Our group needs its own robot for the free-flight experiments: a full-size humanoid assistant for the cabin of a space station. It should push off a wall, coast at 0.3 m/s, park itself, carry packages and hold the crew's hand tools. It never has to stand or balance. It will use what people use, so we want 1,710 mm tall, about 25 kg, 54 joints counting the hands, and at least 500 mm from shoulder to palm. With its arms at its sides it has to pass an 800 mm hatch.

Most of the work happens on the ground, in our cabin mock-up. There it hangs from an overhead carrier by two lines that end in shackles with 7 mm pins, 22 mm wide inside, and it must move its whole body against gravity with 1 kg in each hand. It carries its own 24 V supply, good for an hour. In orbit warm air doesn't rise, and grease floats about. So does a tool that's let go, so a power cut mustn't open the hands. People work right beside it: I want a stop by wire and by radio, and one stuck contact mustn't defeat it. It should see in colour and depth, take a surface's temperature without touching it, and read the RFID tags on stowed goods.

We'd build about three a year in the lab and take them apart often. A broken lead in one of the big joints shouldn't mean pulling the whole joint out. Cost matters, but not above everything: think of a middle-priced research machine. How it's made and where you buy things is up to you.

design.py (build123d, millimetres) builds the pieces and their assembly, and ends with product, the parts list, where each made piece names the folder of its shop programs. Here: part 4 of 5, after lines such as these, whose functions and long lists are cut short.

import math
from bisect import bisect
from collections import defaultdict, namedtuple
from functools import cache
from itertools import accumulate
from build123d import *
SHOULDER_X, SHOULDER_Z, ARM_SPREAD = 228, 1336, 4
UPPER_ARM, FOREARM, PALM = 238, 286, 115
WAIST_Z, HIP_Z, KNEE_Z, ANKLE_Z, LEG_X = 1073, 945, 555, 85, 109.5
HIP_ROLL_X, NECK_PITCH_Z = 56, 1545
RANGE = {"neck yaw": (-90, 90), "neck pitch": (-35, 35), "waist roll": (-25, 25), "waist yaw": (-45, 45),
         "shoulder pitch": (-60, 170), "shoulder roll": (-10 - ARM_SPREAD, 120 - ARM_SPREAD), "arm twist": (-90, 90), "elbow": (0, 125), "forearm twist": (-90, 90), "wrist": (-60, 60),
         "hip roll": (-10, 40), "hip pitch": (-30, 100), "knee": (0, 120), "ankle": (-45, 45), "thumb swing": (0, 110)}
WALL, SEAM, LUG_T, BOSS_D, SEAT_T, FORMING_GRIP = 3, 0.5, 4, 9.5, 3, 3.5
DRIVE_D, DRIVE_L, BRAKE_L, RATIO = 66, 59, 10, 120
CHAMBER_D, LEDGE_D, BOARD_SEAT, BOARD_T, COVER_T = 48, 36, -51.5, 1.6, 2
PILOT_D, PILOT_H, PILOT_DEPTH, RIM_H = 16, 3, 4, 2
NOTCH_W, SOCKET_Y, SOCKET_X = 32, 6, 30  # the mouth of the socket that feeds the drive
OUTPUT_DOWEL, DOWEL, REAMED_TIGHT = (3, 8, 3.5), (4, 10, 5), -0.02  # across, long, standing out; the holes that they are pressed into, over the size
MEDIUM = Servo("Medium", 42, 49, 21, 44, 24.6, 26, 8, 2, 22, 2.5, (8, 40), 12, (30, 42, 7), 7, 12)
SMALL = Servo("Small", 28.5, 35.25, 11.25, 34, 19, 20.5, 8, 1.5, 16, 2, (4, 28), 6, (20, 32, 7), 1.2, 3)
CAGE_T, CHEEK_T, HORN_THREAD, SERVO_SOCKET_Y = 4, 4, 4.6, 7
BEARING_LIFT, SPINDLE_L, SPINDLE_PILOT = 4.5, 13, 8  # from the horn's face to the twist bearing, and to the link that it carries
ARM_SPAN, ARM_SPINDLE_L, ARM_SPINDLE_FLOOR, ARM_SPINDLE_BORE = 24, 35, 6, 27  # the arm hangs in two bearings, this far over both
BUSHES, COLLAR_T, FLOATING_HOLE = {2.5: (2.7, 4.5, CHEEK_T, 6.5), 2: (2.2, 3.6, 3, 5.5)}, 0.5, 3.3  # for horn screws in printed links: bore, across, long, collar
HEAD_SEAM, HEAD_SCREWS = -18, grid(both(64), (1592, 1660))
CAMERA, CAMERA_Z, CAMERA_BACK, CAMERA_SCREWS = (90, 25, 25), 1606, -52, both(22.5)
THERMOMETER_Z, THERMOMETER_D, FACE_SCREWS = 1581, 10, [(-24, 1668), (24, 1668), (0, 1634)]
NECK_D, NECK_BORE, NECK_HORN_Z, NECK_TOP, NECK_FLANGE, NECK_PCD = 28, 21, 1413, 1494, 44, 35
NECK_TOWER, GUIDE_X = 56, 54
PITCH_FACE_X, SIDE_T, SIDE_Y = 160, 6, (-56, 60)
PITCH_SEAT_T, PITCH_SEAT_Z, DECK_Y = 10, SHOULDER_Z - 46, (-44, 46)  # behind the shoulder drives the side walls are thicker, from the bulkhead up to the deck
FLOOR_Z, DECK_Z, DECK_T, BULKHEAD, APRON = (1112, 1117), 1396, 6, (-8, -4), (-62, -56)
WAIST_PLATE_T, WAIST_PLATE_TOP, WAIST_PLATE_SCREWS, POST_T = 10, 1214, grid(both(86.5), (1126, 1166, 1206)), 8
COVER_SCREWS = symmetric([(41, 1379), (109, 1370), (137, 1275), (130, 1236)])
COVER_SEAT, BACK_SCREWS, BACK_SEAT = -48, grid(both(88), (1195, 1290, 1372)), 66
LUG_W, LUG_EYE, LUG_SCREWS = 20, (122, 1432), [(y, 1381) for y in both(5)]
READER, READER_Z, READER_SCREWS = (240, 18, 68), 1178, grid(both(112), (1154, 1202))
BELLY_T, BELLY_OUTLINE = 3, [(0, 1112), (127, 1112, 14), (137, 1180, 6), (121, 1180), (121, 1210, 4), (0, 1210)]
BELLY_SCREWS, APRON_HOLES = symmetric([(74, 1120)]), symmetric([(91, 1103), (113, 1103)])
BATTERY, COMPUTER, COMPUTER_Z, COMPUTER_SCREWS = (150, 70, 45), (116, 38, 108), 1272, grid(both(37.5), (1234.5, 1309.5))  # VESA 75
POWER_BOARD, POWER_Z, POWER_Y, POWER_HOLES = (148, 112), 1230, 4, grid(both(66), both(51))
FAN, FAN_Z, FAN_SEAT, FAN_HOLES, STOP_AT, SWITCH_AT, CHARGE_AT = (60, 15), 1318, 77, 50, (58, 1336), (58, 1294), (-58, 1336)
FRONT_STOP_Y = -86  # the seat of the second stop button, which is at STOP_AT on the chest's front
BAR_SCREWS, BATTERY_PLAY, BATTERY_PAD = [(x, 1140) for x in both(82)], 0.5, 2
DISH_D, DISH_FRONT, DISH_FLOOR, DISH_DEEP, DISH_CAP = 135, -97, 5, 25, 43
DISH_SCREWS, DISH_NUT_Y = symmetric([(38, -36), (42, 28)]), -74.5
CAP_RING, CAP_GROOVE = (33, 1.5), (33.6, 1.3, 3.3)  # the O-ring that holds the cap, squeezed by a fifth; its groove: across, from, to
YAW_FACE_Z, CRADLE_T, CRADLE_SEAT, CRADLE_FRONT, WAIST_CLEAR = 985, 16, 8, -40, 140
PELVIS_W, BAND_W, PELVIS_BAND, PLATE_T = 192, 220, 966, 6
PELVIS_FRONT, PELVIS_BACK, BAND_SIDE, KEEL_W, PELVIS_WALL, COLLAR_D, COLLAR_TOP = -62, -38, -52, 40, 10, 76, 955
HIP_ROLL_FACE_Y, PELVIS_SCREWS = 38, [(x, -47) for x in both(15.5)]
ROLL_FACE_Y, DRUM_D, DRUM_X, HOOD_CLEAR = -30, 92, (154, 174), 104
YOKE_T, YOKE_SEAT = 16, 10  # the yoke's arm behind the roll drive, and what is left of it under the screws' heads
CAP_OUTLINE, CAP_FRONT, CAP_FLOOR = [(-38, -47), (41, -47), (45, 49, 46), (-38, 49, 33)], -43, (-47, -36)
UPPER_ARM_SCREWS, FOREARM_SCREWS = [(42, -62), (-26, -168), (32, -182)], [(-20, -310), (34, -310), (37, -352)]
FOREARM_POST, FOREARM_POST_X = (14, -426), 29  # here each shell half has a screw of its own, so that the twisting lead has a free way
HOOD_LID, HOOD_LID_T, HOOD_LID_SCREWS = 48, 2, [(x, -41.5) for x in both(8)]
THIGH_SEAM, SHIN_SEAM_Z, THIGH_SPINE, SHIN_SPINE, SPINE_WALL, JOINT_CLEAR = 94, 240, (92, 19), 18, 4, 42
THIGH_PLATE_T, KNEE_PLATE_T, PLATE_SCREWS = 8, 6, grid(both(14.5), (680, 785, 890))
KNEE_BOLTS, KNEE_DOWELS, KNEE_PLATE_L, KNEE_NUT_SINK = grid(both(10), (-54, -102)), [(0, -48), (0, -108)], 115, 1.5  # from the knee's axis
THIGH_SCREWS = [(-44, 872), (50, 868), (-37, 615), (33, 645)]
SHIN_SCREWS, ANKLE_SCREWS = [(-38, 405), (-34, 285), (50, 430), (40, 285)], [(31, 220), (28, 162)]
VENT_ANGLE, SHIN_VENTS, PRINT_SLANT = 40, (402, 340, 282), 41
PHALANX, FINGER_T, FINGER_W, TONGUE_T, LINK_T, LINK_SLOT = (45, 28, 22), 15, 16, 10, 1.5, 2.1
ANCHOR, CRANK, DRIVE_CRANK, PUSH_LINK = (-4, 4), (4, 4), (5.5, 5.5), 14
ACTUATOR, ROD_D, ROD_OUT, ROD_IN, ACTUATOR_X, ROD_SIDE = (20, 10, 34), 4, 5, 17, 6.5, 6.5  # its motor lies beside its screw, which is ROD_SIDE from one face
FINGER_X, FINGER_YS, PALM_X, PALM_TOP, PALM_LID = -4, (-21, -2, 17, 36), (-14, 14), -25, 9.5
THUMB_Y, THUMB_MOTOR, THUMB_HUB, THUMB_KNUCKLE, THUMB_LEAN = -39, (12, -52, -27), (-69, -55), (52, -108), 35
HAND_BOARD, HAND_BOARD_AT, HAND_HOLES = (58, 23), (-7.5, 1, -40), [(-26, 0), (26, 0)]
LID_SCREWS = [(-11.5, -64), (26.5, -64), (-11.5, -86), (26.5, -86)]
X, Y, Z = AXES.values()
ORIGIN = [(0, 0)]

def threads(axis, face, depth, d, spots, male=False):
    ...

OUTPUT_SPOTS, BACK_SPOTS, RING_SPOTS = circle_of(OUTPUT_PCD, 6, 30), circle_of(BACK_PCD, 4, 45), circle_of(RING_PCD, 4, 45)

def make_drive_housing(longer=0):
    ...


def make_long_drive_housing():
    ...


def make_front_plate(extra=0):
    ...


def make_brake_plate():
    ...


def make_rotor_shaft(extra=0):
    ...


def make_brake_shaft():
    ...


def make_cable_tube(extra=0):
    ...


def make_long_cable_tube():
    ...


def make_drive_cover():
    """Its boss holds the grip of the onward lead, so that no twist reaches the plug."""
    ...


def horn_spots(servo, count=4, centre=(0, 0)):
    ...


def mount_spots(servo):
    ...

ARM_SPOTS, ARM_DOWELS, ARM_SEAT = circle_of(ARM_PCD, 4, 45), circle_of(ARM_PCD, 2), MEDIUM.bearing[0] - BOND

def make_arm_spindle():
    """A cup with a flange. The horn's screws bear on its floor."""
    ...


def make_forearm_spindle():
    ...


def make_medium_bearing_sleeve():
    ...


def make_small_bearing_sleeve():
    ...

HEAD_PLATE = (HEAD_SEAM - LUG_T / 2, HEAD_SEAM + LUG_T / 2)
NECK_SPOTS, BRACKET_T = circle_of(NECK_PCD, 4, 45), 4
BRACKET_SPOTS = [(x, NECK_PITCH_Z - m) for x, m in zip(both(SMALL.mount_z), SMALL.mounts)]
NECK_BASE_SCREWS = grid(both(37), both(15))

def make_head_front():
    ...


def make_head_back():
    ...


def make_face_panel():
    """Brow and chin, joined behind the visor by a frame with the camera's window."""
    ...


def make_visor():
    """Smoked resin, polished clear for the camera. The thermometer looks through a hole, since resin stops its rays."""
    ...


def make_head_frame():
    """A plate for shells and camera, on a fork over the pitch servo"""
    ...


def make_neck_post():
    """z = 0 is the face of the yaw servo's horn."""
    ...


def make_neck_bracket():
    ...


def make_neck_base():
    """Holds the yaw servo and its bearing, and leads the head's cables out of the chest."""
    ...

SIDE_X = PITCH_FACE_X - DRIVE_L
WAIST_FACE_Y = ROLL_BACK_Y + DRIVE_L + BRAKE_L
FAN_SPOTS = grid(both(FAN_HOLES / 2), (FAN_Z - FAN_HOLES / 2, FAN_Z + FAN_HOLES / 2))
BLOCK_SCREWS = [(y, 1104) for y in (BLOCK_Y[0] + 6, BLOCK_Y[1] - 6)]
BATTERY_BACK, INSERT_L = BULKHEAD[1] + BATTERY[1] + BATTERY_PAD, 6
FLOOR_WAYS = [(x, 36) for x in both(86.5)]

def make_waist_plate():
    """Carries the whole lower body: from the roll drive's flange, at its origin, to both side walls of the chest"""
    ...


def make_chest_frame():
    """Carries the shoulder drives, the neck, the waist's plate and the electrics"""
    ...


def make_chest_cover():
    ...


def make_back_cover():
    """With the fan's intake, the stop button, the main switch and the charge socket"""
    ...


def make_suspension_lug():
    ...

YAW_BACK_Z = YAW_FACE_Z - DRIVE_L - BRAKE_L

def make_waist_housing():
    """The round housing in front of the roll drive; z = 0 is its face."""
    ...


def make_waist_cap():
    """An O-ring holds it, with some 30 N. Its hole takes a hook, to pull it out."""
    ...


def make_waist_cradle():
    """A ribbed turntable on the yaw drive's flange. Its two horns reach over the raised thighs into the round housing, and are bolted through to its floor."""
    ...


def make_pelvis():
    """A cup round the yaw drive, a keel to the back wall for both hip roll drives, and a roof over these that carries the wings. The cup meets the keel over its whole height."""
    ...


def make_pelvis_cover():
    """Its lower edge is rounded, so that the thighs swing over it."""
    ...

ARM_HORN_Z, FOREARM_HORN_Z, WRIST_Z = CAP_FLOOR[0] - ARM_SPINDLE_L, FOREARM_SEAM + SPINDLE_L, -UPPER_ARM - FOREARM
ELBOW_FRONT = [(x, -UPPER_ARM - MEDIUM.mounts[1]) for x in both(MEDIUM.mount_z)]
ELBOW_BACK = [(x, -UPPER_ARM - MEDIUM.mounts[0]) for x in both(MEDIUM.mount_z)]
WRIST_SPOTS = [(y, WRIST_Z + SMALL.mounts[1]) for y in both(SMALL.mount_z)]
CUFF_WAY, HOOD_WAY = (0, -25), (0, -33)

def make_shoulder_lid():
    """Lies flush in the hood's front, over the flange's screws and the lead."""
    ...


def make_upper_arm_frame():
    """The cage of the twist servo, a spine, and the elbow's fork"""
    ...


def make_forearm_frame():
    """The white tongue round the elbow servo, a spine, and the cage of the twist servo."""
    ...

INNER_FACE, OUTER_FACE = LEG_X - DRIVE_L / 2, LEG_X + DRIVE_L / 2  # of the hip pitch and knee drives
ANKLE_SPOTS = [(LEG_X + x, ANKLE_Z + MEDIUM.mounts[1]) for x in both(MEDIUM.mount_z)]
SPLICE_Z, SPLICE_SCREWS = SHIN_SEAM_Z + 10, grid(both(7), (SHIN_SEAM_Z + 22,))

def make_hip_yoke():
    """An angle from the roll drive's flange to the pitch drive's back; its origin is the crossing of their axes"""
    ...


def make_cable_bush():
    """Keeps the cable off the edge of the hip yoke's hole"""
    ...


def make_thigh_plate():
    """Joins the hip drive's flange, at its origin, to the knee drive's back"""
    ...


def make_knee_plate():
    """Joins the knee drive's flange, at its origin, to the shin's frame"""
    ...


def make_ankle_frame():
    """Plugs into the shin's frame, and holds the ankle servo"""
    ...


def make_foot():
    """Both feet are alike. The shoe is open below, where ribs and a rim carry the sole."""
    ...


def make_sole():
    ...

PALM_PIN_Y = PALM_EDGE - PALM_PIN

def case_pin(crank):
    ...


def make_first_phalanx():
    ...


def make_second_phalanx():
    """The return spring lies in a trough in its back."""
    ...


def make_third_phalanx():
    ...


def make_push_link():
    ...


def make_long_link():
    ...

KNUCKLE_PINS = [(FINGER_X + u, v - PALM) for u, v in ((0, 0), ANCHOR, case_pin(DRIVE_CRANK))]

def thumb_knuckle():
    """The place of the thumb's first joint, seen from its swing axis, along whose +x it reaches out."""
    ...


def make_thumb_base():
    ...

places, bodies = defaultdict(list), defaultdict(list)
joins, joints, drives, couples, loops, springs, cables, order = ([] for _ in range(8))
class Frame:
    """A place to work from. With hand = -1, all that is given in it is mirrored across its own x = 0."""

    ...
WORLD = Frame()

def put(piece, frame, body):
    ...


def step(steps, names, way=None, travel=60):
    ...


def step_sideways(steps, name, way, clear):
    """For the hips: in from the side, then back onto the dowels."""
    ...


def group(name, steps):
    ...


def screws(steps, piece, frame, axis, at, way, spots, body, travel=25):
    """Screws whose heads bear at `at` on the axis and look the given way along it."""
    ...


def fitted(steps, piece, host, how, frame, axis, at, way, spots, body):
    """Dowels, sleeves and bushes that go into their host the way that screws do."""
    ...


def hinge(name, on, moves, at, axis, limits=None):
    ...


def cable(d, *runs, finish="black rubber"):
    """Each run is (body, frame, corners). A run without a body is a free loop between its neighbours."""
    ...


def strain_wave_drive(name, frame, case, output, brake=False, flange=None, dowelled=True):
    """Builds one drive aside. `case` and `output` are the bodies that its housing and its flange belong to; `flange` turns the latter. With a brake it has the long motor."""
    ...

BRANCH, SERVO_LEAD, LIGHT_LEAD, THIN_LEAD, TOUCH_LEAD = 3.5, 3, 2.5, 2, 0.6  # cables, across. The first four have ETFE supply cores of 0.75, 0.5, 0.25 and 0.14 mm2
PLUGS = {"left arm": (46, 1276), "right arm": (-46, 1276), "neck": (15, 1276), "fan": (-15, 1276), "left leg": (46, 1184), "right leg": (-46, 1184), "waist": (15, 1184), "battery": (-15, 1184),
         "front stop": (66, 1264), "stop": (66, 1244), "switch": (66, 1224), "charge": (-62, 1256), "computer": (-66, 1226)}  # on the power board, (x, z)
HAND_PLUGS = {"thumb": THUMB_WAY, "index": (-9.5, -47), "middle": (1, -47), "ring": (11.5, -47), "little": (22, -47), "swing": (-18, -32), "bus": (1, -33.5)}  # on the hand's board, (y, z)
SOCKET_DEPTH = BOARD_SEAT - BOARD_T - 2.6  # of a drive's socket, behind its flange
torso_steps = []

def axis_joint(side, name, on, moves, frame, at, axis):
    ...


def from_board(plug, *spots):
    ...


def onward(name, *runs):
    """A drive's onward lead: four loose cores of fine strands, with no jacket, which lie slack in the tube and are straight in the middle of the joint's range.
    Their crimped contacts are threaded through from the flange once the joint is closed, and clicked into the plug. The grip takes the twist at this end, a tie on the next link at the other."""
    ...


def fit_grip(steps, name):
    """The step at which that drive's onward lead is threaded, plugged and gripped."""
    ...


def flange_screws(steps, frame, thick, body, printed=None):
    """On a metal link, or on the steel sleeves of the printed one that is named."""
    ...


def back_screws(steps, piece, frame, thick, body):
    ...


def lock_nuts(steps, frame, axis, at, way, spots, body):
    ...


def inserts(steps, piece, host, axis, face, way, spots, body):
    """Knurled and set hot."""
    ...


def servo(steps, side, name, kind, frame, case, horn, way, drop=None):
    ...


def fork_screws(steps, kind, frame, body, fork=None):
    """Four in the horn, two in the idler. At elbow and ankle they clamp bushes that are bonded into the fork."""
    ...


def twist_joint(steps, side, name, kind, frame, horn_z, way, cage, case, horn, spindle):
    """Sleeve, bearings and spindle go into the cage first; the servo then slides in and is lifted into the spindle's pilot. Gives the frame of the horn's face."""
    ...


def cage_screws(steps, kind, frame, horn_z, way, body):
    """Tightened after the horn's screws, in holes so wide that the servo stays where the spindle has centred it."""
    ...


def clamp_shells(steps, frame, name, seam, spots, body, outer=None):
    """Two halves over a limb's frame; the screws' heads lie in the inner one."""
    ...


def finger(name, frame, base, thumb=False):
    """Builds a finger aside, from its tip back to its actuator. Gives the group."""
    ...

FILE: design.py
def hand(side, frame):
    body, steps, thumb_steps, base = f"{side} hand", [], [], f"{side} thumb base"
    Side, board_x = side.capitalize(), HAND_BOARD_AT[0]
    palm = step(steps, put(f"{Side} palm", frame, body))
    board = frame.at(HAND_BOARD_AT, X, Y * frame.hand)
    step(steps, put("Hand board", board, body), frame.way(X), 30)
    screws(steps, "Forming screw 2.2x6.5", board, "z", BOARD_T, 1, HAND_HOLES, body)
    to_board = lambda plug, x: [(x, *HAND_PLUGS[plug]), (board_x + BOARD_T, *HAND_PLUGS[plug])]
    for name, y in zip(("index", "middle", "ring", "little"), FINGER_YS):
        step(steps, finger(f"{side} {name}", frame.at((FINGER_X, y, -PALM)), body), frame.way(X), 40)
        x, rear = FINGER_X + ACTUATOR_X, case_pin(DRIVE_CRANK)[1] + 3 - PALM
        cable(THIN_LEAD, (body, frame, [(x, y, rear), (x + 1, y, HAND_PLUGS[name][1] - 1), to_board(name, x)[1]]))
    shafts = [put("Pin 2x75", frame.at((x, PALM_PIN_Y, z), Y), body) for x, z in KNUCKLE_PINS]
    step(steps, shafts, frame.way(Y), 85)
    joins.extend([name, palm, "press"] for name in shafts)

    swing = frame.at((0, THUMB_Y, 0), Z, -Y)
    knuckle = Frame(swing.location * thumb_knuckle())
    barrel = step(thumb_steps, put("Thumb base", swing, base))
    step(thumb_steps, finger(f"{side} thumb", knuckle, base, True), knuckle.way(-Z), 80)
    pins = [put("Pin 2x16", knuckle.at((u, -FINGER_W / 2, v), Y), base) for u, v in ((0, 0), ANCHOR, case_pin(CRANK))]
    step(thumb_steps, pins, knuckle.way(Y), 20)
    unit = [put("Thumb motor case", swing.moved(0, 0, THUMB_MOTOR[1]), body), put("Thumb motor shaft", swing.moved(0, 0, THUMB_MOTOR[1]), base)]
    step(thumb_steps, unit, frame.way(Z), 20)
    joins.append([unit[1], barrel, "glue"])  # the flats carry the torque, and epoxy fills their play
    step(steps, group(base, thumb_steps), frame.way(X), 40)
    joins.extend([*([name, barrel, "press"] for name in pins), [step(steps, put("Pin 2x10", swing.moved(0, 0, THUMB_HUB[0] - 6), body), frame.way(-Z), 12), palm, "press"]])
    hinge(f"{side} thumb swing", body, base, swing.point(0, 0, THUMB_HUB[1]), frame.spin(-Z), RANGE["thumb swing"])
    drives.append({"joint": f"{side} thumb swing", "by": unit, "rated": 0.25, "peak": 0.6, "speed": 80, "brake": False})
    step(steps, put(f"{Side} hand back", frame, body), frame.way(X), 20)
    screws(steps, "Forming screw 2.2x9.5", frame, "x", PALM_LID + 2.5, 1, LID_SCREWS, body)
    rear = case_pin(CRANK)[1] + 3
    cable(THIN_LEAD, (body, frame, [(2.5, THUMB_Y + THUMB_MOTOR[0] / 2, HAND_PLUGS["swing"][1]), *to_board("swing", 2.5)]))
    cable(THIN_LEAD, (base, knuckle, [(ACTUATOR_X, 0, rear), (ACTUATOR_X, 0, rear + 9)]), (None, frame, [(6, -62, -30)]), (body, frame, [(22, -50, -32), *to_board("thumb", 20)]))
    return group(body, steps)


def arm(side, hand_sign):
    Side, world = side.capitalize(), Frame(hand=hand_sign)
    yoke, shoulder, upper, fore, cuff = (f"{side} {name}" for name in ("shoulder yoke", "shoulder", "upper arm", "forearm", "cuff"))
    centre = world.moved(SHOULDER_X, 0, SHOULDER_Z)
    limb = Frame(centre.location * Rot(0, -ARM_SPREAD * hand_sign, 0), hand_sign)
    pitch, roll, roll_flange = world.at((PITCH_FACE_X, 0, SHOULDER_Z), X, Y), centre.at((0, ROLL_FACE_Y, 0), -Y, -X), limb.at((0, ROLL_FACE_Y, 0), -Y, Z)
    elbow, wrist = limb.at((0, 0, -UPPER_ARM), X, Z), limb.at((0, 0, WRIST_Z), -Y, -Z)
    for name, on, moves, frame, at, axis in (("shoulder pitch", "torso", yoke, world, (PITCH_FACE_X, 0, SHOULDER_Z), -X), ("shoulder roll", yoke, shoulder, limb, (0, 0, 0), -Y),
                                             ("arm twist", shoulder, upper, limb, (0, 0, ARM_HORN_Z), -Z), ("elbow", upper, fore, limb, (0, 0, -UPPER_ARM), -X),
                                             ("forearm twist", fore, cuff, limb, (0, 0, FOREARM_HORN_Z), -Z), ("wrist", cuff, f"{side} hand", limb, (0, 0, WRIST_Z), Y)):
        axis_joint(side, name, on, moves, frame, at, axis)

    lower = []
    frame = step(lower, put("Forearm frame", limb, fore))
    servo(lower, side, "elbow", MEDIUM, elbow, fore, upper, limb.way(X))
    for out, spots in ((-1, ELBOW_FRONT), (1, ELBOW_BACK)):
        screws(lower, "Screw M2.5x8", limb, "y", out * (MEDIUM.wide / 2 + CAGE_T), out, spots, fore)
    horn = twist_joint(lower, side, "forearm twist", SMALL, limb, FOREARM_HORN_Z, -1, frame, fore, cuff, "Forearm spindle")
    cone, cuff_steps = put(f"{Side} cuff", limb, cuff), []
    step(cuff_steps, cone)
    joins.extend([name, cone, "glue"] for name in screws(cuff_steps, "Collar bush M2", horn, "z", SPINDLE_L + BUSHES[2][2], 1, horn_spots(SMALL), cuff, 120))
    step(lower, group(cuff, cuff_steps), limb.way(-Z), 20)
    screws(lower, "Screw M2x20", horn, "z", SPINDLE_L + BUSHES[2][2] + COLLAR_T, 1, horn_spots(SMALL), cuff, 120)
    cage_screws(lower, SMALL, limb, FOREARM_HORN_Z, -1, fore)
    servo(lower, side, "wrist", SMALL, wrist, cuff, f"{side} hand", limb.way(-Z))
    for out in (-1, 1):
        screws(lower, "Screw M2.5x8", limb, "x", out * (SMALL.wide / 2 + CAGE_T), out, WRIST_SPOTS, cuff)
    step(lower, hand(side, limb.moved(0, 0, WRIST_Z)), limb.way(-Z), 50)
    fork_screws(lower, SMALL, wrist, f"{side} hand")

    steps = []
    frame = step(steps, put("Upper arm frame", limb, upper))
    horn = twist_joint(steps, side, "arm twist", MEDIUM, limb, ARM_HORN_Z, 1, frame, upper, shoulder, "Arm spindle")
    screws(steps, "Screw M2.5x10", horn, "z", ARM_SPINDLE_FLOOR, 1, horn_spots(MEDIUM), shoulder, 45)
    cage_screws(steps, MEDIUM, limb, ARM_HORN_Z, 1, upper)
    hood = step(steps, put(f"{Side} shoulder housing", limb, shoulder), limb.way(Z), 20)
    screws(steps, "Flange screw M4x16", limb, "z", CAP_FLOOR[1], 1, ARM_SPOTS, shoulder)
    step(steps, group(fore, lower), limb.way(-Z), 70)
    fork_screws(steps, MEDIUM, elbow, upper, frame)
    clamp_shells(steps, limb, f"{Side} forearm", 0, FOREARM_SCREWS, fore)
    for out in (-1, 1):
        screws(steps, "Forming screw 2.9x9.5", limb, "x", out * (FOREARM_POST_X + SEAT_T), out, [FOREARM_POST], fore)

    step(torso_steps, strain_wave_drive(f"{side} shoulder pitch", pitch, "torso", yoke), world.way(X), 80)
    back_screws(torso_steps, "Flange screw M4x16", pitch, PITCH_SEAT_T, "torso")
    flange_screws(torso_steps, pitch, PLATE_T, yoke, step(torso_steps, put(f"{Side} shoulder yoke", centre, yoke), world.way(X), 30))
    fit_grip(torso_steps, f"{side} shoulder pitch")
    step(torso_steps, strain_wave_drive(f"{side} shoulder roll", roll, yoke, shoulder, flange=roll_flange), -Y, 90)
    back_screws(torso_steps, "Flange screw M4x16", roll, YOKE_SEAT, yoke)
    step(torso_steps, group(f"{side} arm", steps), -Y, 200)
    flange_screws(torso_steps, roll_flange, PLATE_T, shoulder, hood)
    fit_grip(torso_steps, f"{side} shoulder roll")
    # the upper arm is closed once it is wired: the inner shell comes in between arm and chest, and the screws from outside
    torso_steps.append({"put": [put(f"{Side} upper arm inner shell", limb, upper)], "path": [tuple(limb.way(-X) * 38), (0, -160, 0)]})
    step(torso_steps, put(f"{Side} upper arm outer shell", limb, upper), limb.way(X), 130)
    screws(torso_steps, "Forming screw 2.9x16", limb, "x", LUG_T / 2 + SEAT_T, 1, UPPER_ARM_SCREWS, upper, 100)
    step(torso_steps, put("Shoulder lid", limb, shoulder), -Y, 20)
    screws(torso_steps, "Forming screw 2.2x9.5", limb, "y", CAP_FRONT, -1, HOOD_LID_SCREWS, shoulder)

    x, y, lane = PITCH_FACE_X + SOCKET_DEPTH, ROLL_FACE_Y - SOCKET_DEPTH, SOCKET_Y * hand_sign
    cable(BRANCH, from_board(f"{side} arm", 46, (46, 46, SHOULDER_Z - lane), (x, 46, SHOULDER_Z - lane), (x, SOCKET_X, SHOULDER_Z - lane)))
    onward(f"{side} shoulder pitch", (yoke, centre, [(-70, 0, 0), (-46, 0, 0), (-46, y, lane), (-SOCKET_X, y, lane)]))
    tail, socket = MEDIUM.tail - 2.5, ARM_HORN_Z - MEDIUM.face - MEDIUM.deep / 2 + 4
    # across each twist joint the lead hangs free in a long bow
    onward(f"{side} shoulder roll", (shoulder, limb, [(0, -20, 0), (0, -35.5, 0), (0, -35.5, -30), (*HOOD_WAY, -40), (*HOOD_WAY, -47)]),
           (None, limb, [(*HOOD_WAY, -55), (21, -29, -72), (-21, -29, -112), (0, -23, -130)]),
           (upper, limb, [(0, -23, -138), (0, -23, -153), (22, -23, -153), (22, 26, -153), (SERVO_SOCKET_Y, tail, -150), (SERVO_SOCKET_Y, tail, socket)]))
    low = -UPPER_ARM - MEDIUM.tail
    cable(SERVO_LEAD, (upper, limb, [(-SERVO_SOCKET_Y, tail, socket), (-SERVO_SOCKET_Y, tail, -150), (-19, 22, -164), (-19, 22, -192)]),
          (None, limb, [(-19, 22, -206), (-12, 66, -214), (-12, 66, -258), (-21, 25, -262)]),
          (fore, limb, [(-21, 25, -280), (-21, 25, low - 13), (-20, SERVO_SOCKET_Y - 3, low - 15), (-20, SERVO_SOCKET_Y, low + 2)]))
    tail, socket = SMALL.tail - 2.5, FOREARM_HORN_Z + SMALL.face + SMALL.deep / 2 - 4
    cable(SERVO_LEAD, (fore, limb, [(-20, -SERVO_SOCKET_Y, low + 2), (-20, -SERVO_SOCKET_Y, -345), (-20, 20, -370), (-SERVO_SOCKET_Y, tail, -380), (-SERVO_SOCKET_Y, tail, socket)]))
    high = WRIST_Z + SMALL.tail
    cable(SERVO_LEAD, (fore, limb, [(SERVO_SOCKET_Y, tail, socket), (SERVO_SOCKET_Y, tail, -378), (21, 18, -364), (21, 14, -332), (21, -20, -332), (0, -20, -332), (0, -20, -346)]),
          (None, limb, [(0, -20, -354), (22, -22, -374), (-20, -24, -412), (*CUFF_WAY, -436)]),
          (cuff, limb, [(*CUFF_WAY, -450), (*CUFF_WAY, -466), (-SERVO_SOCKET_Y, 13, -472), (-SERVO_SOCKET_Y, 13, high - 2)]))
    y, z = HAND_PLUGS["bus"]
    cable(SERVO_LEAD, (cuff, limb, [(SERVO_SOCKET_Y, 13, high - 2), (SERVO_SOCKET_Y, 13, high + 10), (30, 13, high + 10)]), (None, limb, [(48, 13, high + 10), (48, y, WRIST_Z + z)]),
          (f"{side} hand", limb, [(18, y, WRIST_Z + z), (HAND_BOARD_AT[0] + BOARD_T, y, WRIST_Z + z)]))


def leg(side, hand_sign, pelvis_steps):
    Side, world = side.capitalize(), Frame(hand=hand_sign)
    yoke, thigh, shin, foot = (f"{side} {name}" for name in ("hip yoke", "thigh", "shin", "foot"))
    roll, roll_flange = (world.at((HIP_ROLL_X, HIP_ROLL_FACE_Y, HIP_Z), -Y, x) for x in (Z, X))
    pitch, knee, ankle = world.at((OUTER_FACE, 0, HIP_Z), X, -Z), world.at((INNER_FACE, 0, KNEE_Z), -X, Z), world.at((LEG_X, 0, ANKLE_Z), X, -Z)
    for name, on, moves, at, axis in (("hip roll", "pelvis", yoke, (HIP_ROLL_X, 0, HIP_Z), -Y), ("hip pitch", yoke, thigh, (LEG_X, 0, HIP_Z), -X),
                                      ("knee", thigh, shin, (LEG_X, 0, KNEE_Z), X), ("ankle", shin, foot, (LEG_X, 0, ANKLE_Z), X)):
        axis_joint(side, name, on, moves, world, at, axis)
    step_sideways(pelvis_steps, strain_wave_drive(f"{side} hip roll", roll, "pelvis", yoke, flange=roll_flange), hand_sign, DOWEL[2] + RIM_H)
    back_screws(pelvis_steps, "Flange screw M4x16", roll, PELVIS_WALL, "pelvis")

    steps, ground, upright = [], world.moved(LEG_X, 0, 0), Frame(Rot(0, -PRINT_SLANT * hand_sign, 0))
    angle = step(steps, put("Hip yoke", world.at((HIP_ROLL_X, 0, HIP_Z), Z * hand_sign, X), yoke))
    step(steps, strain_wave_drive(f"{side} hip pitch", pitch, yoke, thigh), world.way(X), 30)
    back_screws(steps, "Flange screw M4x12", pitch, PLATE_T, yoke)
    thigh_steps, shin_steps, knee_plate = [], [], world.at((INNER_FACE, 0, KNEE_Z), -X, -Y * hand_sign)
    step(thigh_steps, put("Thigh plate", world.at((OUTER_FACE, 0, HIP_Z), X, Y * hand_sign), thigh))
    step(thigh_steps, put(f"{Side} thigh frame", world, thigh), world.way(-X), 20)
    screws(thigh_steps, "Forming screw 2.9x16", world, "x", OUTER_FACE + THIGH_PLATE_T, 1, PLATE_SCREWS, thigh)
    step(steps, group(thigh, thigh_steps), world.way(X), 80)
    flange_screws(steps, pitch, THIGH_PLATE_T, thigh)
    step(steps, strain_wave_drive(f"{side} knee", knee, thigh, shin), world.way(-X), 80)
    back_screws(steps, "Screw M4x14", knee, THIGH_PLATE_T, thigh)
    fit_grip(steps, f"{side} hip pitch")
    plate = step(shin_steps, put("Knee plate", knee_plate, shin))
    fitted(shin_steps, "Dowel 4x16", plate, "press", knee_plate, "z", KNEE_PLATE_T, -1, KNEE_DOWELS, shin)
    step(shin_steps, put(f"{Side} shin frame", world, shin), world.way(X), 20)
    screws(shin_steps, "Screw M4x60", knee_plate, "z", KNEE_PLATE_T, 1, KNEE_BOLTS, shin, 70)
    lock_nuts(shin_steps, knee_plate, "z", INNER_FACE - LEG_X - SHIN_SPINE + KNEE_NUT_SINK, -1, KNEE_BOLTS, shin)
    step(steps, group(shin, shin_steps), world.way(-X), 80)
    flange_screws(steps, knee, KNEE_PLATE_T, shin)
    step(steps, put("Ankle frame", Frame(Pos((hand_sign - 1) * LEG_X, 0, 0)), shin), -Z, 40)
    screws(steps, "Screw M4x45", world, "x", LEG_X - SHIN_SPINE, -1, SPLICE_SCREWS, shin, 60)
    screws(steps, "Lock nut M4", world, "x", LEG_X + SHIN_SPINE, 1, SPLICE_SCREWS, shin)
    servo(steps, side, "ankle", MEDIUM, ankle, shin, foot, -Z)
    for out in (-1, 1):
        screws(steps, "Screw M2.5x8", world, "y", out * (MEDIUM.wide / 2 + CAGE_T), out, ANKLE_SPOTS, shin)
    fit_grip(steps, f"{side} knee")
    shell = step(steps, put("Foot", ground, foot), -Z, 50)
    fork_screws(steps, MEDIUM, ankle, foot, shell)
    joins.append([step(steps, put("Sole", ground, foot), -Z, 10), shell, "glue"])
    clamp_shells(steps, world, f"{Side} ankle", LEG_X, ANKLE_SCREWS, shin)
    clamp_shells(steps, world, f"{Side} shin", LEG_X, SHIN_SCREWS, shin)
    clamp_shells(steps, world, f"{Side} thigh", THIGH_SEAM, THIGH_SCREWS, thigh, upright)

    y, lane, (way_x, way_y) = HIP_ROLL_FACE_Y - SOCKET_DEPTH, SOCKET_Y * hand_sign, FLOOR_WAYS[1]
    cable(BRANCH, from_board(f"{side} leg", way_y, (way_x, way_y, PLUGS["left leg"][1]), (way_x, way_y, 1108)), (None, world, [(way_x, way_y, 1088), (140, 40, 1070), (130, 95, 1035), (HIP_ROLL_X + lane, y, 1020)]),
          ("pelvis", world, [(HIP_ROLL_X + lane, y, 990), (HIP_ROLL_X + lane, y, HIP_Z + SOCKET_X)]))
    x, under = OUTER_FACE + SOCKET_DEPTH, 896
    onward(f"{side} hip roll", (yoke, world, [(HIP_ROLL_X, 50, HIP_Z), (HIP_ROLL_X, 14, HIP_Z), (HIP_ROLL_X, 14, under), (x, -lane, under), (x, -lane, HIP_Z - SOCKET_X)]))
    x, outside, inside = INNER_FACE - SOCKET_DEPTH, OUTER_FACE + THIGH_PLATE_T + 2.5, INNER_FACE - KNEE_PLATE_T - 2.5
    onward(f"{side} hip pitch", (thigh, world, [(125, 0, HIP_Z), (outside, 0, HIP_Z), (outside, 0, 900), (outside, -lane, 655), (x, -lane, 625), (x, -lane, KNEE_Z + SOCKET_X)]))
    onward(f"{side} knee", (shin, world, [(95, 0, KNEE_Z), (inside, 0, KNEE_Z), (inside, 0, 425), (85, 0, 390), (85, 0, 185), (LEG_X - 21, SERVO_SOCKET_Y, 160),
                                              (LEG_X - 21, SERVO_SOCKET_Y, ANKLE_Z + MEDIUM.tail - 2)]))
    return group(f"{side} leg", steps), roll_flange, yoke, angle


def lower_body():
    roll, yaw = WORLD.at((0, WAIST_FACE_Y, WAIST_Z), Y, -Z), WORLD.at((0, 0, YAW_FACE_Z), Z, -Y)
    dish = WORLD.at((0, DISH_FRONT, WAIST_Z), Y, -X)
    axis_joint("", "waist roll", "torso", "waist", WORLD, (0, WAIST_FACE_Y, WAIST_Z), Y)
    axis_joint("", "waist yaw", "waist", "pelvis", WORLD, (0, 0, YAW_FACE_Z), Z)
    step(torso_steps, strain_wave_drive("waist roll", roll, "waist", "torso", True, dowelled=False), -Y, 120)  # sunk screws clock its housing
    flange_screws(torso_steps, roll, WAIST_PLATE_T, "torso")

    steps, cradle_steps, cap_steps = [], [], []
    step(steps, put("Pelvis", WORLD, "pelvis"))
    legs = [leg(side, sign, steps) for side, sign in (("left", 1), ("right", -1))]
    step(steps, strain_wave_drive("waist yaw", yaw, "pelvis", "waist", True), Z, 90)
    back_screws(steps, "Flange screw M4x12", yaw, BRAKE_L + PLATE_T, "pelvis")
    cradle = step(cradle_steps, put("Waist cradle", WORLD, "waist"))
    housing = step(cradle_steps, put("Waist housing", dish, "waist"), -Y, 40)
    screws(cradle_steps, "Sunk screw M4x30", dish, "z", 0, -1, DISH_SCREWS, "waist", 40)
    lock_nuts(cradle_steps, dish, "z", DISH_NUT_Y - DISH_FRONT, 1, DISH_SCREWS, "waist")
    step(steps, group("cradle", cradle_steps), Z, 30)
    flange_screws(steps, yaw, CRADLE_SEAT, "waist", cradle)
    fit_grip(steps, "waist yaw")
    step(torso_steps, group("pelvis", steps), -Y, 220)
    screws(torso_steps, "Sunk screw M4x16", dish, "z", 0, -1, BACK_SPOTS, "waist")
    cap = step(cap_steps, put("Waist cap", dish, "waist"))
    seal = step(cap_steps, put("Cap ring", dish.moved(0, 0, sum(CAP_GROOVE[1:]) / 2), "waist"), Y, 10)
    step(torso_steps, group("cap", cap_steps), -Y, 15)
    joins.extend([[seal, cap, "press"], [seal, housing, "press"]])
    for (name, flange, yoke, angle), side, way in zip(legs, ("left", "right"), (1, -1)):
        step_sideways(torso_steps, name, way, OUTPUT_DOWEL[2] + 4)
        flange_screws(torso_steps, flange, PLATE_T, yoke)
        fit_grip(torso_steps, f"{side} hip roll")
        joins.append([step(torso_steps, put("Cable bush", flange.moved(0, 0, PLATE_T), yoke), -Y, 10), angle, "glue"])
    step(torso_steps, put("Pelvis cover", WORLD, "pelvis"), -Y, 80)
    screws(torso_steps, "Forming screw 2.9x16", WORLD, "z", YAW_BACK_Z - PLATE_T, -1, PELVIS_SCREWS, "pelvis")

    # The waist's branch loops through the plug in the roll drive's socket, and goes on down the yaw drive's tube
    y, low, (way_x, way_y) = WAIST_FACE_Y + SOCKET_DEPTH - BRAKE_L, 1016, FLOOR_WAYS[1]
    cable(BRANCH, from_board("waist", way_y + 5.5, (way_x, way_y + 5.5, PLUGS["waist"][1]), (way_x, way_y + 5.5, 1108)), (None, WORLD, [(way_x, way_y + 5.5, 1072), (20, 72, 1060), (SOCKET_Y + 4, 56, low)]),
          ("waist", WORLD, [(SOCKET_Y + 4, 24, low), (SOCKET_Y + 4, y, low), (SOCKET_Y + 4, y, WAIST_Z - SOCKET_X)]))
    onward("waist yaw", ("waist", WORLD, [(0, 0, 975), (0, 0, low), (SOCKET_Y - 3, y, low), (SOCKET_Y - 3, y, WAIST_Z - SOCKET_X)]))

def neck_and_head():
    pitch, steps, head_steps = WORLD.at((0, 0, NECK_PITCH_Z), X, Z), [], []
    axis_joint("", "neck yaw", "torso", "neck", WORLD, (0, 0, NECK_HORN_Z), Z)
    axis_joint("", "neck pitch", "neck", "head", WORLD, (0, 0, NECK_PITCH_Z), X)
    base = step(steps, put("Neck base", WORLD, "torso"))
    horn = twist_joint(steps, "", "neck yaw", SMALL, WORLD, NECK_HORN_Z, 1, base, "torso", "neck", "Neck post")
    screws(steps, "Screw M2x20", horn, "z", SPINDLE_L + 3, 1, horn_spots(SMALL), "neck", 100)
    cage_screws(steps, SMALL, WORLD, NECK_HORN_Z, 1, "torso")
    step(steps, put("Neck bracket", WORLD, "neck"), Z, 10)
    screws(steps, "Screw M3x10", WORLD, "z", NECK_TOP + BRACKET_T, 1, NECK_SPOTS, "neck", 70)
    servo(steps, "", "neck pitch", SMALL, pitch, "neck", "head", Z)
    for out in (-1, 1):
        screws(steps, "Screw M2.5x8", WORLD, "y", out * (SMALL.wide / 2 + CAGE_T), out, BRACKET_SPOTS, "neck")
    step(torso_steps, group("neck", steps), Z, 60)
    screws(torso_steps, "Forming screw 2.9x9.5", WORLD, "z", DECK_Z + FORMING_GRIP, 1, NECK_BASE_SCREWS, "torso", 50)

    frame = step(head_steps, put("Head frame", WORLD, "head"))
    joins.append([step(head_steps, put("Thermometer", WORLD.at((0, CAMERA_BACK + 10, THERMOMETER_Z), -Y), "head"), -Y, 30), frame, "glue"])
    step(head_steps, put("Camera", WORLD.moved(0, CAMERA_BACK, CAMERA_Z), "head"), -Y, 40)
    screws(head_steps, "Screw M3x8", WORLD, "y", CAMERA_BACK + 4, 1, [(x, CAMERA_Z) for x in CAMERA_SCREWS], "head", 90)
    step(torso_steps, group("head", head_steps), Z, 120)
    fork_screws(torso_steps, SMALL, pitch, "head")
    panel = step(torso_steps, put("Face panel", WORLD, "head"), -Y, 100)
    screws(torso_steps, "Forming screw 2.9x16", WORLD, "y", HEAD_PLATE[1], 1, FACE_SCREWS, "head")
    step(torso_steps, put("Head front", WORLD, "head"), -Y, 130)
    step(torso_steps, put("Head back", WORLD, "head"), Y, 130)
    screws(torso_steps, "Forming screw 2.9x16", WORLD, "y", HEAD_PLATE[1] + SEAT_T, 1, HEAD_SCREWS, "head", 100)
    joins.append([step(torso_steps, put("Visor", WORLD, "head"), -Y, 80), panel, "glue"])

    tail, socket, low = SMALL.tail - 2.5, NECK_HORN_Z - SMALL.face - SMALL.deep / 2 + 4, NECK_PITCH_Z - SMALL.tail + 2.5
    cable(LIGHT_LEAD, from_board("neck", tail, (15, tail, 1300), (SERVO_SOCKET_Y, tail, 1340), (SERVO_SOCKET_Y, tail, socket)))
    cable(LIGHT_LEAD, ("torso", WORLD, [(-SERVO_SOCKET_Y, tail, socket), (-SERVO_SOCKET_Y, tail, 1358), (-GUIDE_X, 0, 1358), (-GUIDE_X, 0, 1420)]), (None, WORLD, [(-GUIDE_X, 0, 1436), (-30, 46, 1432), (-5, 27, 1436)]),
          ("neck", WORLD, [(-5, 27, 1462), (-5, 27, 1496), (-30, 22, low), (-28, SERVO_SOCKET_Y, low), (-13, SERVO_SOCKET_Y, low)]))
    top = COMPUTER_Z + COMPUTER[2] / 2
    cable(3, ("torso", WORLD, [(44, -28, top), (44, -28, 1346), (GUIDE_X + 2, 0, 1368), (GUIDE_X + 2, 0, 1420)]), (None, WORLD, [(GUIDE_X + 2, 0, 1438), (34, 50, 1432), (5, 27, 1436)]),
          ("neck", WORLD, [(5, 27, 1462), (5, 27, 1496)]), (None, WORLD, [(5, 27, 1510), (16, 50, 1538), (36.5, 44, 1566)]),
          ("head", WORLD, [(36.5, 14, 1570), (36.5, 10, CAMERA_Z), (36.5, CAMERA_BACK - 3, CAMERA_Z)]))
    cable(1.5, ("torso", WORLD, [(34, -28, top), (34, -28, 1346), (GUIDE_X - 2, 0, 1368), (GUIDE_X - 2, 0, 1420)]), (None, WORLD, [(GUIDE_X - 2, 0, 1434), (28, 46, 1430), (0, 27, 1434)]),
          ("neck", WORLD, [(0, 27, 1462), (0, 27, 1496)]), (None, WORLD, [(0, 27, 1512), (0, 54, 1540), (-10, 50, 1568)]),
          ("head", WORLD, [(0, 26, THERMOMETER_Z), (0, CAMERA_BACK + 10, THERMOMETER_Z)]))


def chest():
    steps = torso_steps
    frame = step(steps, put("Chest frame", WORLD, "torso"))
    for face, way, spots in ((COVER_SEAT, -1, COVER_SCREWS), (APRON[0], -1, READER_SCREWS), (BACK_SEAT, 1, BACK_SCREWS), (BATTERY_BACK, 1, BAR_SCREWS)):
        inserts(steps, "Insert M3", frame, "y", face, way, spots, "torso")
    step(steps, put("Waist plate", WORLD.at((0, WAIST_FACE_Y, WAIST_Z), Y, -X), "torso"), -Z, 120)
    fitted(steps, f"Sleeve 7x{POST_T}", frame, "glue", WORLD, "y", BULKHEAD[0], 1, WAIST_PLATE_SCREWS, "torso")
    screws(steps, "Flange screw M4x16", WORLD, "y", BULKHEAD[0] + POST_T, 1, WAIST_PLATE_SCREWS, "torso")
    for side, sign in (("Left", 1), ("Right", -1)):
        world = Frame(hand=sign)
        step(steps, put("Suspension lug", world.at((0, 0, 0)), "torso"), world.way(X), 60)
        screws(steps, "Flange screw M4x16", world, "x", SIDE_X - PITCH_SEAT_T, -1, LUG_SCREWS, "torso")
        step(steps, put(f"{side} waist block", world, "torso"), world.way(X), 60)
        screws(steps, "Forming screw 2.9x9.5", world, "x", SIDE_X + FORMING_GRIP, 1, BLOCK_SCREWS, "torso")
    lower_body()
    for side, sign in (("left", 1), ("right", -1)):
        arm(side, sign)
    neck_and_head()

    board = WORLD.at((0, POWER_Y, POWER_Z), Y, -X)
    step(steps, put("Computer", WORLD.moved(0, BULKHEAD[0], COMPUTER_Z), "torso"), -Y, 100)
    screws(steps, "Screw M4x10", WORLD, "y", BULKHEAD[1], 1, COMPUTER_SCREWS, "torso", 100)
    step(steps, put("Power board", board, "torso"), Y, 100)
    screws(steps, "Forming screw 2.9x9.5", board, "z", BOARD_T, 1, POWER_HOLES, "torso", 100)
    step(steps, put("Battery", WORLD.moved(0, BULKHEAD[1], FLOOR_Z[1]), "torso"), Y, 100)
    bar, bar_steps = WORLD.at((0, BATTERY_BACK, BAR_SCREWS[0][1]), Y), []
    joins.append([step(bar_steps, put("Battery bar", bar, "torso")), step(bar_steps, put("Battery pad", bar, "torso"), -Y, 10), "glue"])
    step(steps, group("bar", bar_steps), Y, 30)
    screws(steps, "Screw M3x8", WORLD, "y", BATTERY_BACK + 2, 1, BAR_SCREWS, "torso")
    step(steps, put("Belly plate", WORLD, "torso"), -Y, 60)
    screws(steps, "Forming screw 2.9x9.5", WORLD, "y", APRON[0] - BELLY_T, -1, BELLY_SCREWS, "torso")
    step(steps, put("RFID reader", WORLD.moved(0, APRON[0] - BELLY_T, READER_Z), "torso"), -Y, 60)
    screws(steps, "Screw M3x12", WORLD, "y", APRON[0] - BELLY_T - 3, -1, READER_SCREWS, "torso", 40)
    front, (x, z) = [], STOP_AT
    step(front, put("Chest cover", WORLD, "torso"))
    step(front, put("Stop button", WORLD.at((x, FRONT_STOP_Y, z), -Y), "torso"), -Y, 50)
    step(front, put("Panel nut M16", WORLD.at((x, FRONT_STOP_Y + 3, z), Y), "torso"), Y, 130)
    step(steps, group("front", front), -Y, 150)
    screws(steps, "Screw M3x8", WORLD, "y", COVER_SEAT - 2, -1, COVER_SCREWS, "torso", 60)

    back = []
    step(back, put("Back cover", WORLD, "torso"))
    fan = WORLD.at((0, FAN_SEAT, FAN_Z), -Y)
    step(back, put("Fan", fan, "torso"), -Y, 130)
    screws(back, "Forming screw 2.9x22", WORLD, "y", FAN_SEAT - FAN[1], -1, FAN_SPOTS, "torso", 130)
    for piece, nut, (x, z) in (("Stop button", "Panel nut M16", STOP_AT), ("Main switch", "Panel nut M16", SWITCH_AT), ("Charge socket", "Panel nut M12", CHARGE_AT)):
        step(back, put(piece, WORLD.at((x, FAN_SEAT + 6, z), Y), "torso"), Y, 50)
        step(back, put(nut, WORLD.at((x, FAN_SEAT + 3, z), -Y), "torso"), -Y, 130)
    step(steps, group("back", back), Y, 170)
    screws(steps, "Screw M3x8", WORLD, "y", BACK_SEAT + 2, 1, BACK_SCREWS, "torso", 50)

    cable(6, from_board("battery", 30, (-PLUGS["battery"][0], 30, FLOOR_Z[1] + BATTERY[2])), finish="red rubber")
    z = PLUGS["computer"][1]
    cable(3, from_board("computer", 24, (87, 24, z), (82, -30, z + 20), (COMPUTER[0] / 2, -30, z + 20)))
    cable(2, from_board("stop", 20, (STOP_AT[0], 20, STOP_AT[1]), (STOP_AT[0], FAN_SEAT + 6 - 26, STOP_AT[1])))
    z = PLUGS["front stop"][1]
    cable(2, from_board("front stop", 14, (82, 14, z), (82, -50, z), (STOP_AT[0], -50, STOP_AT[1]), (STOP_AT[0], FRONT_STOP_Y + 26, STOP_AT[1])))
    cable(3, from_board("switch", 34, (SWITCH_AT[0], 34, SWITCH_AT[1]), (SWITCH_AT[0], FAN_SEAT + 6 - 26, SWITCH_AT[1])))
    cable(3, from_board("charge", 20, (-CHARGE_AT[0], 20, CHARGE_AT[1]), (-CHARGE_AT[0], FAN_SEAT + 6 - 16, CHARGE_AT[1])))
    cable(1.5, from_board("fan", 70, (15, 70, FAN_Z - FAN[0] / 2)))
    cable(3, ("torso", WORLD, [(0, APRON[0] - BELLY_T - 4, READER_Z), (0, -30, READER_Z), (0, -30, COMPUTER_Z - COMPUTER[2] / 2)]))


def copies(piece, shape):
    return [place * shape for place in places[piece]]


# ---------------------------------------------------------------- what the pieces are
NYLON, ALLOY, EXTRUSION, SHEET = "PA12", "aluminium 7075-T6", "aluminium 6061-T6", "aluminium 5052-H32"
GLOSS, WHITE, BLACK, ANODISED = "#e6e5cf paint", "#ecebdc plastic", "#1b1c1f plastic", "#202124 anodised aluminium"
REDUCER = "flat strain wave reducer, size 17, 120:1, hollow, with Oldham hub and sealed crossed roller bearing, 16 N m at 2,000 rpm, 27 N m mean, 37 N m peak"
MOTOR = "frameless brushless motor 50 x 8, 24 V 60 W, 0.3 N m rated, 0.9 N m peak"
LONG_MOTOR = "frameless brushless motor 50 x 12, 24 V 60 W, 0.45 N m rated, 1.35 N m peak"
BRAKE = "spring-applied brake 24 V 4 W, 0.25 N m"  # 30 N m at the joint: it holds the rated torque, and slips below the reducer's peak
MEDIUM_SERVO = "bus servo 24 V: flat brushless motor 32 mm, 40 mN m, cycloid gear 300:1, 7 N m rated, 12 N m peak, with absolute encoder and idler"
SMALL_SERVO = "bus servo 24 V, 300:1, 3 N m peak, with absolute encoder and idler"
FINGER_ACTUATOR = "folded micro linear servo actuator 12 V, 1 A rated, 2 A peak, 11 mm, 250 N peak: brushless motor 10 mm, 4 mN m peak, gears 30:1, self-locking lead screw M3, position sensor, force sensor input"
THUMB_SERVO = "micro servo gearmotor 12 V, 0.3 A peak, 1000:1, 0.6 N m peak, with encoder"


def unit(name, grams, finish, material, tapped_holes=()):
    return {"bought": name, "grams": grams, "finish": finish, "material": material, **({"threads": tapped_holes} if tapped_holes else {})}


def case_threads(kind):
    return [t for way in (-1, 1) for t in threads("y", way * kind.wide / 2, -way * 5, 2.5, mount_spots(kind))]


def horn_threads(kind):
    return [t for way in (-1, 1) for t in threads("z", way * kind.face, -way * HORN_THREAD, kind.screw, horn_spots(kind))]


def pair(angles):
    return {f"{side} {name}": angle for side in ("left", "right") for name, angle in angles.items()}


def grip(side, angle):
    return {f"{side} {name} 1": angle for name in ("index", "middle", "ring", "little")} | {f"{side} thumb 1": angle / 2}


MADE = {
    "Chest cover": (NYLON, GLOSS),
    "Back cover": (NYLON, GLOSS),
    "Head front": (NYLON, GLOSS),
    "Head back": (NYLON, GLOSS),
    "Pelvis cover": (NYLON, GLOSS),
    "Foot": (NYLON, GLOSS),
    "Chest frame": (NYLON, WHITE),
    "Waist cradle": (NYLON, WHITE),
    "Pelvis": (NYLON, WHITE),
    "Forearm frame": (NYLON, WHITE),
    "First phalanx": (NYLON, WHITE),
    "Second phalanx": (NYLON, WHITE),
    "Third phalanx": (NYLON, WHITE),
    "Thumb base": (NYLON, WHITE),
    "Head frame": (NYLON, BLACK),
    "Neck base": (NYLON, BLACK),
    "Neck bracket": (NYLON, BLACK),
    "Drive cover": (NYLON, BLACK),
    "Cable bush": (NYLON, BLACK),
    "Upper arm frame": (NYLON, BLACK),
    "Ankle frame": (NYLON, BLACK),
    "Face panel": (NYLON, "#2fa6bf paint"),
    "Visor": ("resin", "#101114 plastic"),
    "Sole": ("rubber EPDM", "#e6e6dc rubber"),
    "Drive housing": (ALLOY, ANODISED),
    "Long drive housing": (ALLOY, ANODISED),
    "Front plate": (ALLOY, ANODISED),
    "Brake plate": (ALLOY, ANODISED),
    "Neck post": (ALLOY, ANODISED),
    "Suspension lug": (ALLOY, ANODISED),
    "Waist housing": (ALLOY, ANODISED),
    "Hip yoke": (EXTRUSION, ANODISED),
    "Thigh plate": (EXTRUSION, ANODISED),
    "Knee plate": (EXTRUSION, ANODISED),
    "Waist plate": (EXTRUSION, ANODISED),
    "Shoulder lid": (NYLON, BLACK),
    "Cable tube": (ALLOY, "aluminium"),
    "Long cable tube": (ALLOY, "aluminium"),
    "Arm spindle": (ALLOY, "aluminium"),
    "Forearm spindle": (ALLOY, "aluminium"),
    "Medium bearing sleeve": (ALLOY, "aluminium"),
    "Small bearing sleeve": (ALLOY, "aluminium"),
    "Waist cap": (ALLOY, "aluminium"),
    "Rotor shaft": ("stainless steel 303", "stainless steel"),
    "Brake shaft": ("stainless steel 303", "stainless steel"),
    "Push link": ("stainless steel 304", "stainless steel"),
    "Long link": ("stainless steel 304", "stainless steel"),
    "Short link": ("stainless steel 304", "stainless steel"),
    "Belly plate": (SHEET, ANODISED),
    "Battery bar": (SHEET, "aluminium"),
    "Driver board": ("FR4", "green plastic"),
    "Hand board": ("FR4", "green plastic"),
    "Power board": ("FR4", "green plastic"),
    "Left waist block": (NYLON, BLACK), "Right waist block": (NYLON, BLACK),
    "Left shoulder yoke": (NYLON, BLACK), "Right shoulder yoke": (NYLON, BLACK),
    "Left shoulder housing": (NYLON, BLACK), "Right shoulder housing": (NYLON, BLACK),
    "Left thigh frame": (NYLON, BLACK), "Right thigh frame": (NYLON, BLACK),
    "Left shin frame": (NYLON, BLACK), "Right shin frame": (NYLON, BLACK),
    "Left palm": (NYLON, WHITE), "Right palm": (NYLON, WHITE),
    "Left hand back": (NYLON, WHITE), "Right hand back": (NYLON, WHITE),
    "Left upper arm outer shell": (NYLON, GLOSS), "Right upper arm outer shell": (NYLON, GLOSS),
    "Left upper arm inner shell": (NYLON, GLOSS), "Right upper arm inner shell": (NYLON, GLOSS),
    "Left forearm outer shell": (NYLON, GLOSS), "Right forearm outer shell": (NYLON, GLOSS),
    "Left forearm inner shell": (NYLON, GLOSS), "Right forearm inner shell": (NYLON, GLOSS),
    "Left cuff": (NYLON, GLOSS), "Right cuff": (NYLON, GLOSS),
    "Left thigh outer shell": (NYLON, GLOSS), "Right thigh outer shell": (NYLON, GLOSS),
    "Left thigh inner shell": (NYLON, GLOSS), "Right thigh inner shell": (NYLON, GLOSS),
    "Left shin outer shell": (NYLON, GLOSS), "Right shin outer shell": (NYLON, GLOSS),
    "Left shin inner shell": (NYLON, GLOSS), "Right shin inner shell": (NYLON, GLOSS),
    "Left ankle outer shell": (NYLON, GLOSS), "Right ankle outer shell": (NYLON, GLOSS),
    "Left ankle inner shell": (NYLON, GLOSS), "Right ankle inner shell": (NYLON, GLOSS),
}
BOUGHT = {
    "Reducer case": unit(REDUCER, 220, "blackened steel", "steel"),
    "Reducer output": unit(REDUCER, 135, "steel", "steel", threads("z", 0, -9, 4, OUTPUT_SPOTS)),
    "Wave generator": unit(REDUCER, 45, "steel", "steel"),
    "Stator": unit(MOTOR, 62, "copper", "steel"),
    "Rotor": unit(MOTOR, 25, "steel", "steel"),
    "Long stator": unit(LONG_MOTOR, 86, "copper", "steel"),
    "Long rotor": unit(LONG_MOTOR, 38, "steel", "steel"),
    "Brake body": unit(BRAKE, 55, "zinc steel", "steel"),
    "Brake disc": unit(BRAKE, 12, "steel", "steel"),
    "Wave spring": unit("wave spring washer 20 x 23.8, 1.5 free, drawn flat as it sits", 0.3, "steel", "spring steel"),
    "Motor encoder ring": unit("magnetic nonius encoder disc, 32 and 31 pole pairs, 30 x 15, on a steel carrier", 5, "nickel", "steel"),
    "Output encoder ring": unit("magnetic nonius encoder disc, 32 and 31 pole pairs, 30 x 9, on a steel carrier", 6, "nickel", "steel"),
    "Encoder shim": unit("precision shim ring 9 x 10.5, from a set of 0.1 to 1.4 in steps of 0.1", 0.1, "stainless steel", "stainless steel"),
    "Lead grip": unit("slit cable gland insert for four cores of 1.5, 8.8 x 5", 0.3, "black rubber", "silicone"),
    "Cap ring": {"bought": "ORING 33x1.5"},
    "Finger spring": unit("extension spring 0.45 x 3.5, music wire, 20 coils, 19 free inside its long hooks, 0.71 N/mm, 1.4 N initial tension", 0.25, "steel", "spring steel"),
    "Tube seal": unit("rotary lip seal 10 x 14 x 3", 0.4, "black rubber", "rubber NBR"),
    "Circlip": unit("retaining ring DIN 471 30 x 1.5", 3.3, "blackened steel", "spring steel") | {"flexible": True},
    "Sleeve 7x6": unit("compression limiter for M4, 7 x 6", 1.1, "zinc steel", "steel"),
    "Sleeve 7x8": unit("compression limiter for M4, 7 x 8", 1.5, "zinc steel", "steel"),
    "Collar bush M2.5": unit("headed compression limiter for M2.5, 4.5 x 4", 0.4, "stainless steel", "stainless steel"),
    "Collar bush M2": unit("headed compression limiter for M2, 3.6 x 3", 0.2, "stainless steel", "stainless steel"),
    "Dowel 2x10": unit("hardened dowel pin ISO 8734 2 x 10", 0.25, "steel", "steel"),
    "Dowel 3x8": {"bought": "ISO2338 3x8"},
    "Dowel 4x10": {"bought": "ISO2338 4x10"},
    "Dowel 4x16": {"bought": "ISO2338 4x16"},
    "Washer M4": {"bought": "ISO7089 M4"},
    "Rotor bearing inner ring": {"bought": "BEARING 6802"},
    "Rotor bearing outer ring": {"bought": "BEARING 6802"},
    "Medium twist bearing inner ring": unit("sealed ball bearing 6806, 30 x 42 x 7", 9, "steel", "steel"),
    "Medium twist bearing outer ring": unit("sealed ball bearing 6806, 30 x 42 x 7", 17, "steel", "steel"),
    "Small twist bearing inner ring": {"bought": "BEARING 6804"},
    "Small twist bearing outer ring": {"bought": "BEARING 6804"},
    "Medium servo case": unit(MEDIUM_SERVO, 310, BLACK, "aluminium", case_threads(MEDIUM)),
    "Medium servo horn": unit(MEDIUM_SERVO, 30, ANODISED, "aluminium", horn_threads(MEDIUM)),
    "Small servo case": unit(SMALL_SERVO, 75, BLACK, "aluminium", case_threads(SMALL)),
    "Small servo horn": unit(SMALL_SERVO, 12, ANODISED, "aluminium", horn_threads(SMALL)),
    "Finger actuator case": unit(FINGER_ACTUATOR, 24, BLACK, "aluminium"),
    "Finger actuator rod": unit(FINGER_ACTUATOR, 2, "stainless steel", "stainless steel"),
    "Thumb motor case": unit(THUMB_SERVO, 14, "steel", "steel"),
    "Thumb motor shaft": unit(THUMB_SERVO, 0.8, "steel", "steel"),
    "Touch pad": unit("fingertip force sensor 20 N with rubber cap", 2, "black rubber", "plastic"),
    "Camera": unit("colour and depth camera, USB, 5 V 2 W", 72, "dark grey paint", "aluminium", threads("y", 0, -5, 3, [(x, 0) for x in CAMERA_SCREWS])),
    "Thermometer": unit("infrared thermometer probe 5 V", 5, "steel", "aluminium"),
    "RFID reader": unit("UHF RFID reader with antenna, USB, 5 V 3 W", 320, "#15171a plastic", "plastic"),
    "Computer": unit("embedded computer 24 V 30 W with wireless link, inertial sensor and RS-485", 620, "dark grey paint", "aluminium", threads("y", 0, -8, 4, [(x, z - COMPUTER_Z) for x, z in COMPUTER_SCREWS])),
    "Battery": unit("lithium-ion battery pack, 6 cells in series, 25.2 V full, 200 Wh, 40 A, with protection board and thermistor", 1100, "blue plastic", "plastic"),
    "Fan": unit("fan 60 x 15, 24 V 2 W", 35, BLACK, "plastic"),
    "Stop button": unit("emergency stop switch 16 mm, latching, two normally closed contacts, 24 V 3 A", 18, "red plastic", "plastic", [{"male": True, "d": 16, "pitch": 1, "from": [0, 0, 0], "to": [0, 0, -12]}]),
    "Charge socket": unit("panel socket M12, 2 poles, 30 V 5 A", 10, "nickel", "brass", [{"male": True, "d": 12, "pitch": 1, "from": [0, 0, 0], "to": [0, 0, -11]}]),
    "Panel nut M16": unit("panel nut M16 x 1", 3, "nickel", "brass", [{"male": False, "d": 16, "pitch": 1, "from": [0, 0, 0], "to": [0, 0, 3]}]),
    "Panel nut M12": unit("panel nut M12 x 1", 1.8, "nickel", "brass", [{"male": False, "d": 12, "pitch": 1, "from": [0, 0, 0], "to": [0, 0, 3]}]),
    "Lock nut M4": {"bought": "ISO10511 M4"},
    "Main switch": unit("latching push switch 16 mm, 24 V 5 A", 14, "stainless steel", "stainless steel", [{"male": True, "d": 16, "pitch": 1, "from": [0, 0, 0], "to": [0, 0, -12]}]),
    "Battery pad": unit("self-adhesive foam strip 20 x 3, squeezed to 2", 1, "black rubber", "foam"),
    "Insert M3": {"bought": "INSERT M3x6"},
    "Pin 2x10": unit("hardened hinge pin for plastics 2 x 10, knurled at one end", 0.25, "steel", "steel"),
    "Pin 2x16": unit("hardened hinge pin for plastics 2 x 16, knurled at one end", 0.4, "steel", "steel"),
    "Pin 2x75": unit("hardened and ground steel shaft 2 x 75", 1.9, "steel", "steel"),
    "Screw M2x8": {"bought": "ISO4762 M2x8"},
    "Screw M2x12": {"bought": "ISO4762 M2x12"},
    "Screw M2x20": {"bought": "ISO4762 M2x20"},
    "Screw M2.5x8": {"bought": "ISO4762 M2.5x8"},
    "Screw M2.5x10": {"bought": "ISO4762 M2.5x10"},
    "Washer screw M2.5x8": unit("socket cap screw M2.5 x 8 with captive washer", 0.6, "blackened steel", "steel", threads("z", 0, -7.5, 2.5, ORIGIN, male=True)),
    "Screw M3x8": {"bought": "ISO4762 M3x8"},
    "Screw M3x10": {"bought": "ISO4762 M3x10"},
    "Screw M3x12": {"bought": "ISO4762 M3x12"},
    "Screw M3x30": {"bought": "ISO4762 M3x30"},
    "Screw M3x35": {"bought": "ISO4762 M3x35"},
    "Screw M4x10": {"bought": "ISO4762 M4x10"},
    "Screw M4x14": {"bought": "ISO4762 M4x14"},
    "Screw M4x16": {"bought": "ISO4762 M4x16"},
    "Screw M4x45": {"bought": "ISO4762 M4x45"},
    "Screw M4x60": {"bought": "ISO4762 M4x60"},
    "Flange screw M4x12": unit("flanged button head screw ISO 7380-2 M4 x 12", 1.8, "blackened steel", "steel", threads("z", 0, -12, 4, ORIGIN, male=True)),
    "Flange screw M4x16": unit("flanged button head screw ISO 7380-2 M4 x 16", 2.1, "blackened steel", "steel", threads("z", 0, -16, 4, ORIGIN, male=True)),
    "Sunk screw M4x16": {"bought": "ISO10642 M4x16"},
    "Sunk screw M4x30": {"bought": "ISO10642 M4x30"},
    "Forming screw 2.2x6.5": {"bought": "TAPPING 2.2x6.5"},
    "Forming screw 2.2x9.5": {"bought": "TAPPING 2.2x9.5"},
    "Forming screw 2.9x9.5": {"bought": "TAPPING 2.9x9.5"},
    "Forming screw 2.9x16": {"bought": "TAPPING 2.9x16"},
    "Forming screw 2.9x22": {"bought": "TAPPING 2.9x22"},
}

if __name__ == "__main__":
    chest()
    assembly = Compound(children=[
        *copies("Chest cover", make_chest_cover()),  # Chest cover
        *copies("Back cover", make_back_cover()),  # Back cover
        *copies("Head front", make_head_front()),  # Head front
        *copies("Head back", make_head_back()),  # Head back
        *copies("Pelvis cover", make_pelvis_cover()),  # Pelvis cover
        *copies("Foot", make_foot()),  # Foot
        *copies("Chest frame", make_chest_frame()),  # Chest frame
        *copies("Waist cradle", make_waist_cradle()),  # Waist cradle
        *copies("Pelvis", make_pelvis()),  # Pelvis
        *copies("Forearm frame", make_forearm_frame()),  # Forearm frame
        *copies("First phalanx", make_first_phalanx()),  # First phalanx
        *copies("Second phalanx", make_second_phalanx()),  # Second phalanx
        *copies("Third phalanx", make_third_phalanx()),  # Third phalanx
        *copies("Thumb base", make_thumb_base()),  # Thumb base
        *copies("Head frame", make_head_frame()),  # Head frame
        *copies("Neck base", make_neck_base()),  # Neck base
        *copies("Neck bracket", make_neck_bracket()),  # Neck bracket
        *copies("Drive cover", make_drive_cover()),  # Drive cover
        *copies("Cable bush", make_cable_bush()),  # Cable bush
        *copies("Upper arm frame", make_upper_arm_frame()),  # Upper arm frame
        *copies("Ankle frame", make_ankle_frame()),  # Ankle frame
        *copies("Face panel", make_face_panel()),  # Face panel
        *copies("Visor", make_visor()),  # Visor
        *copies("Sole", make_sole()),  # Sole
        *copies("Drive housing", make_drive_housing()),  # Drive housing
        *copies("Long drive housing", make_long_drive_housing()),  # Long drive housing
        *copies("Front plate", make_front_plate()),  # Front plate
        *copies("Brake plate", make_brake_plate()),  # Brake plate
        *copies("Neck post", make_neck_post()),  # Neck post
        *copies("Suspension lug", make_suspension_lug()),  # Suspension lug
        *copies("Waist housing", make_waist_housing()),  # Waist housing
        *copies("Hip yoke", make_hip_yoke()),  # Hip yoke
        *copies("Thigh plate", make_thigh_plate()),  # Thigh plate
        *copies("Knee plate", make_knee_plate()),  # Knee plate
        *copies("Waist plate", make_waist_plate()),  # Waist plate
        *copies("Shoulder lid", make_shoulder_lid()),  # Shoulder lid
        *copies("Cable tube", make_cable_tube()),  # Cable tube
        *copies("Long cable tube", make_long_cable_tube()),  # Long cable tube
        *copies("Arm spindle", make_arm_spindle()),  # Arm spindle
        *copies("Forearm spindle", make_forearm_spindle()),  # Forearm spindle
        *copies("Medium bearing sleeve", make_medium_bearing_sleeve()),  # Medium bearing sleeve
        *copies("Small bearing sleeve", make_small_bearing_sleeve()),  # Small bearing sleeve
        *copies("Waist cap", make_waist_cap()),  # Waist cap
        *copies("Rotor shaft", make_rotor_shaft()),  # Rotor shaft
        *copies("Brake shaft", make_brake_shaft()),  # Brake shaft
        *copies("Push link", make_push_link()),  # Push link
        *copies("Long link", make_long_link()),  # Long link
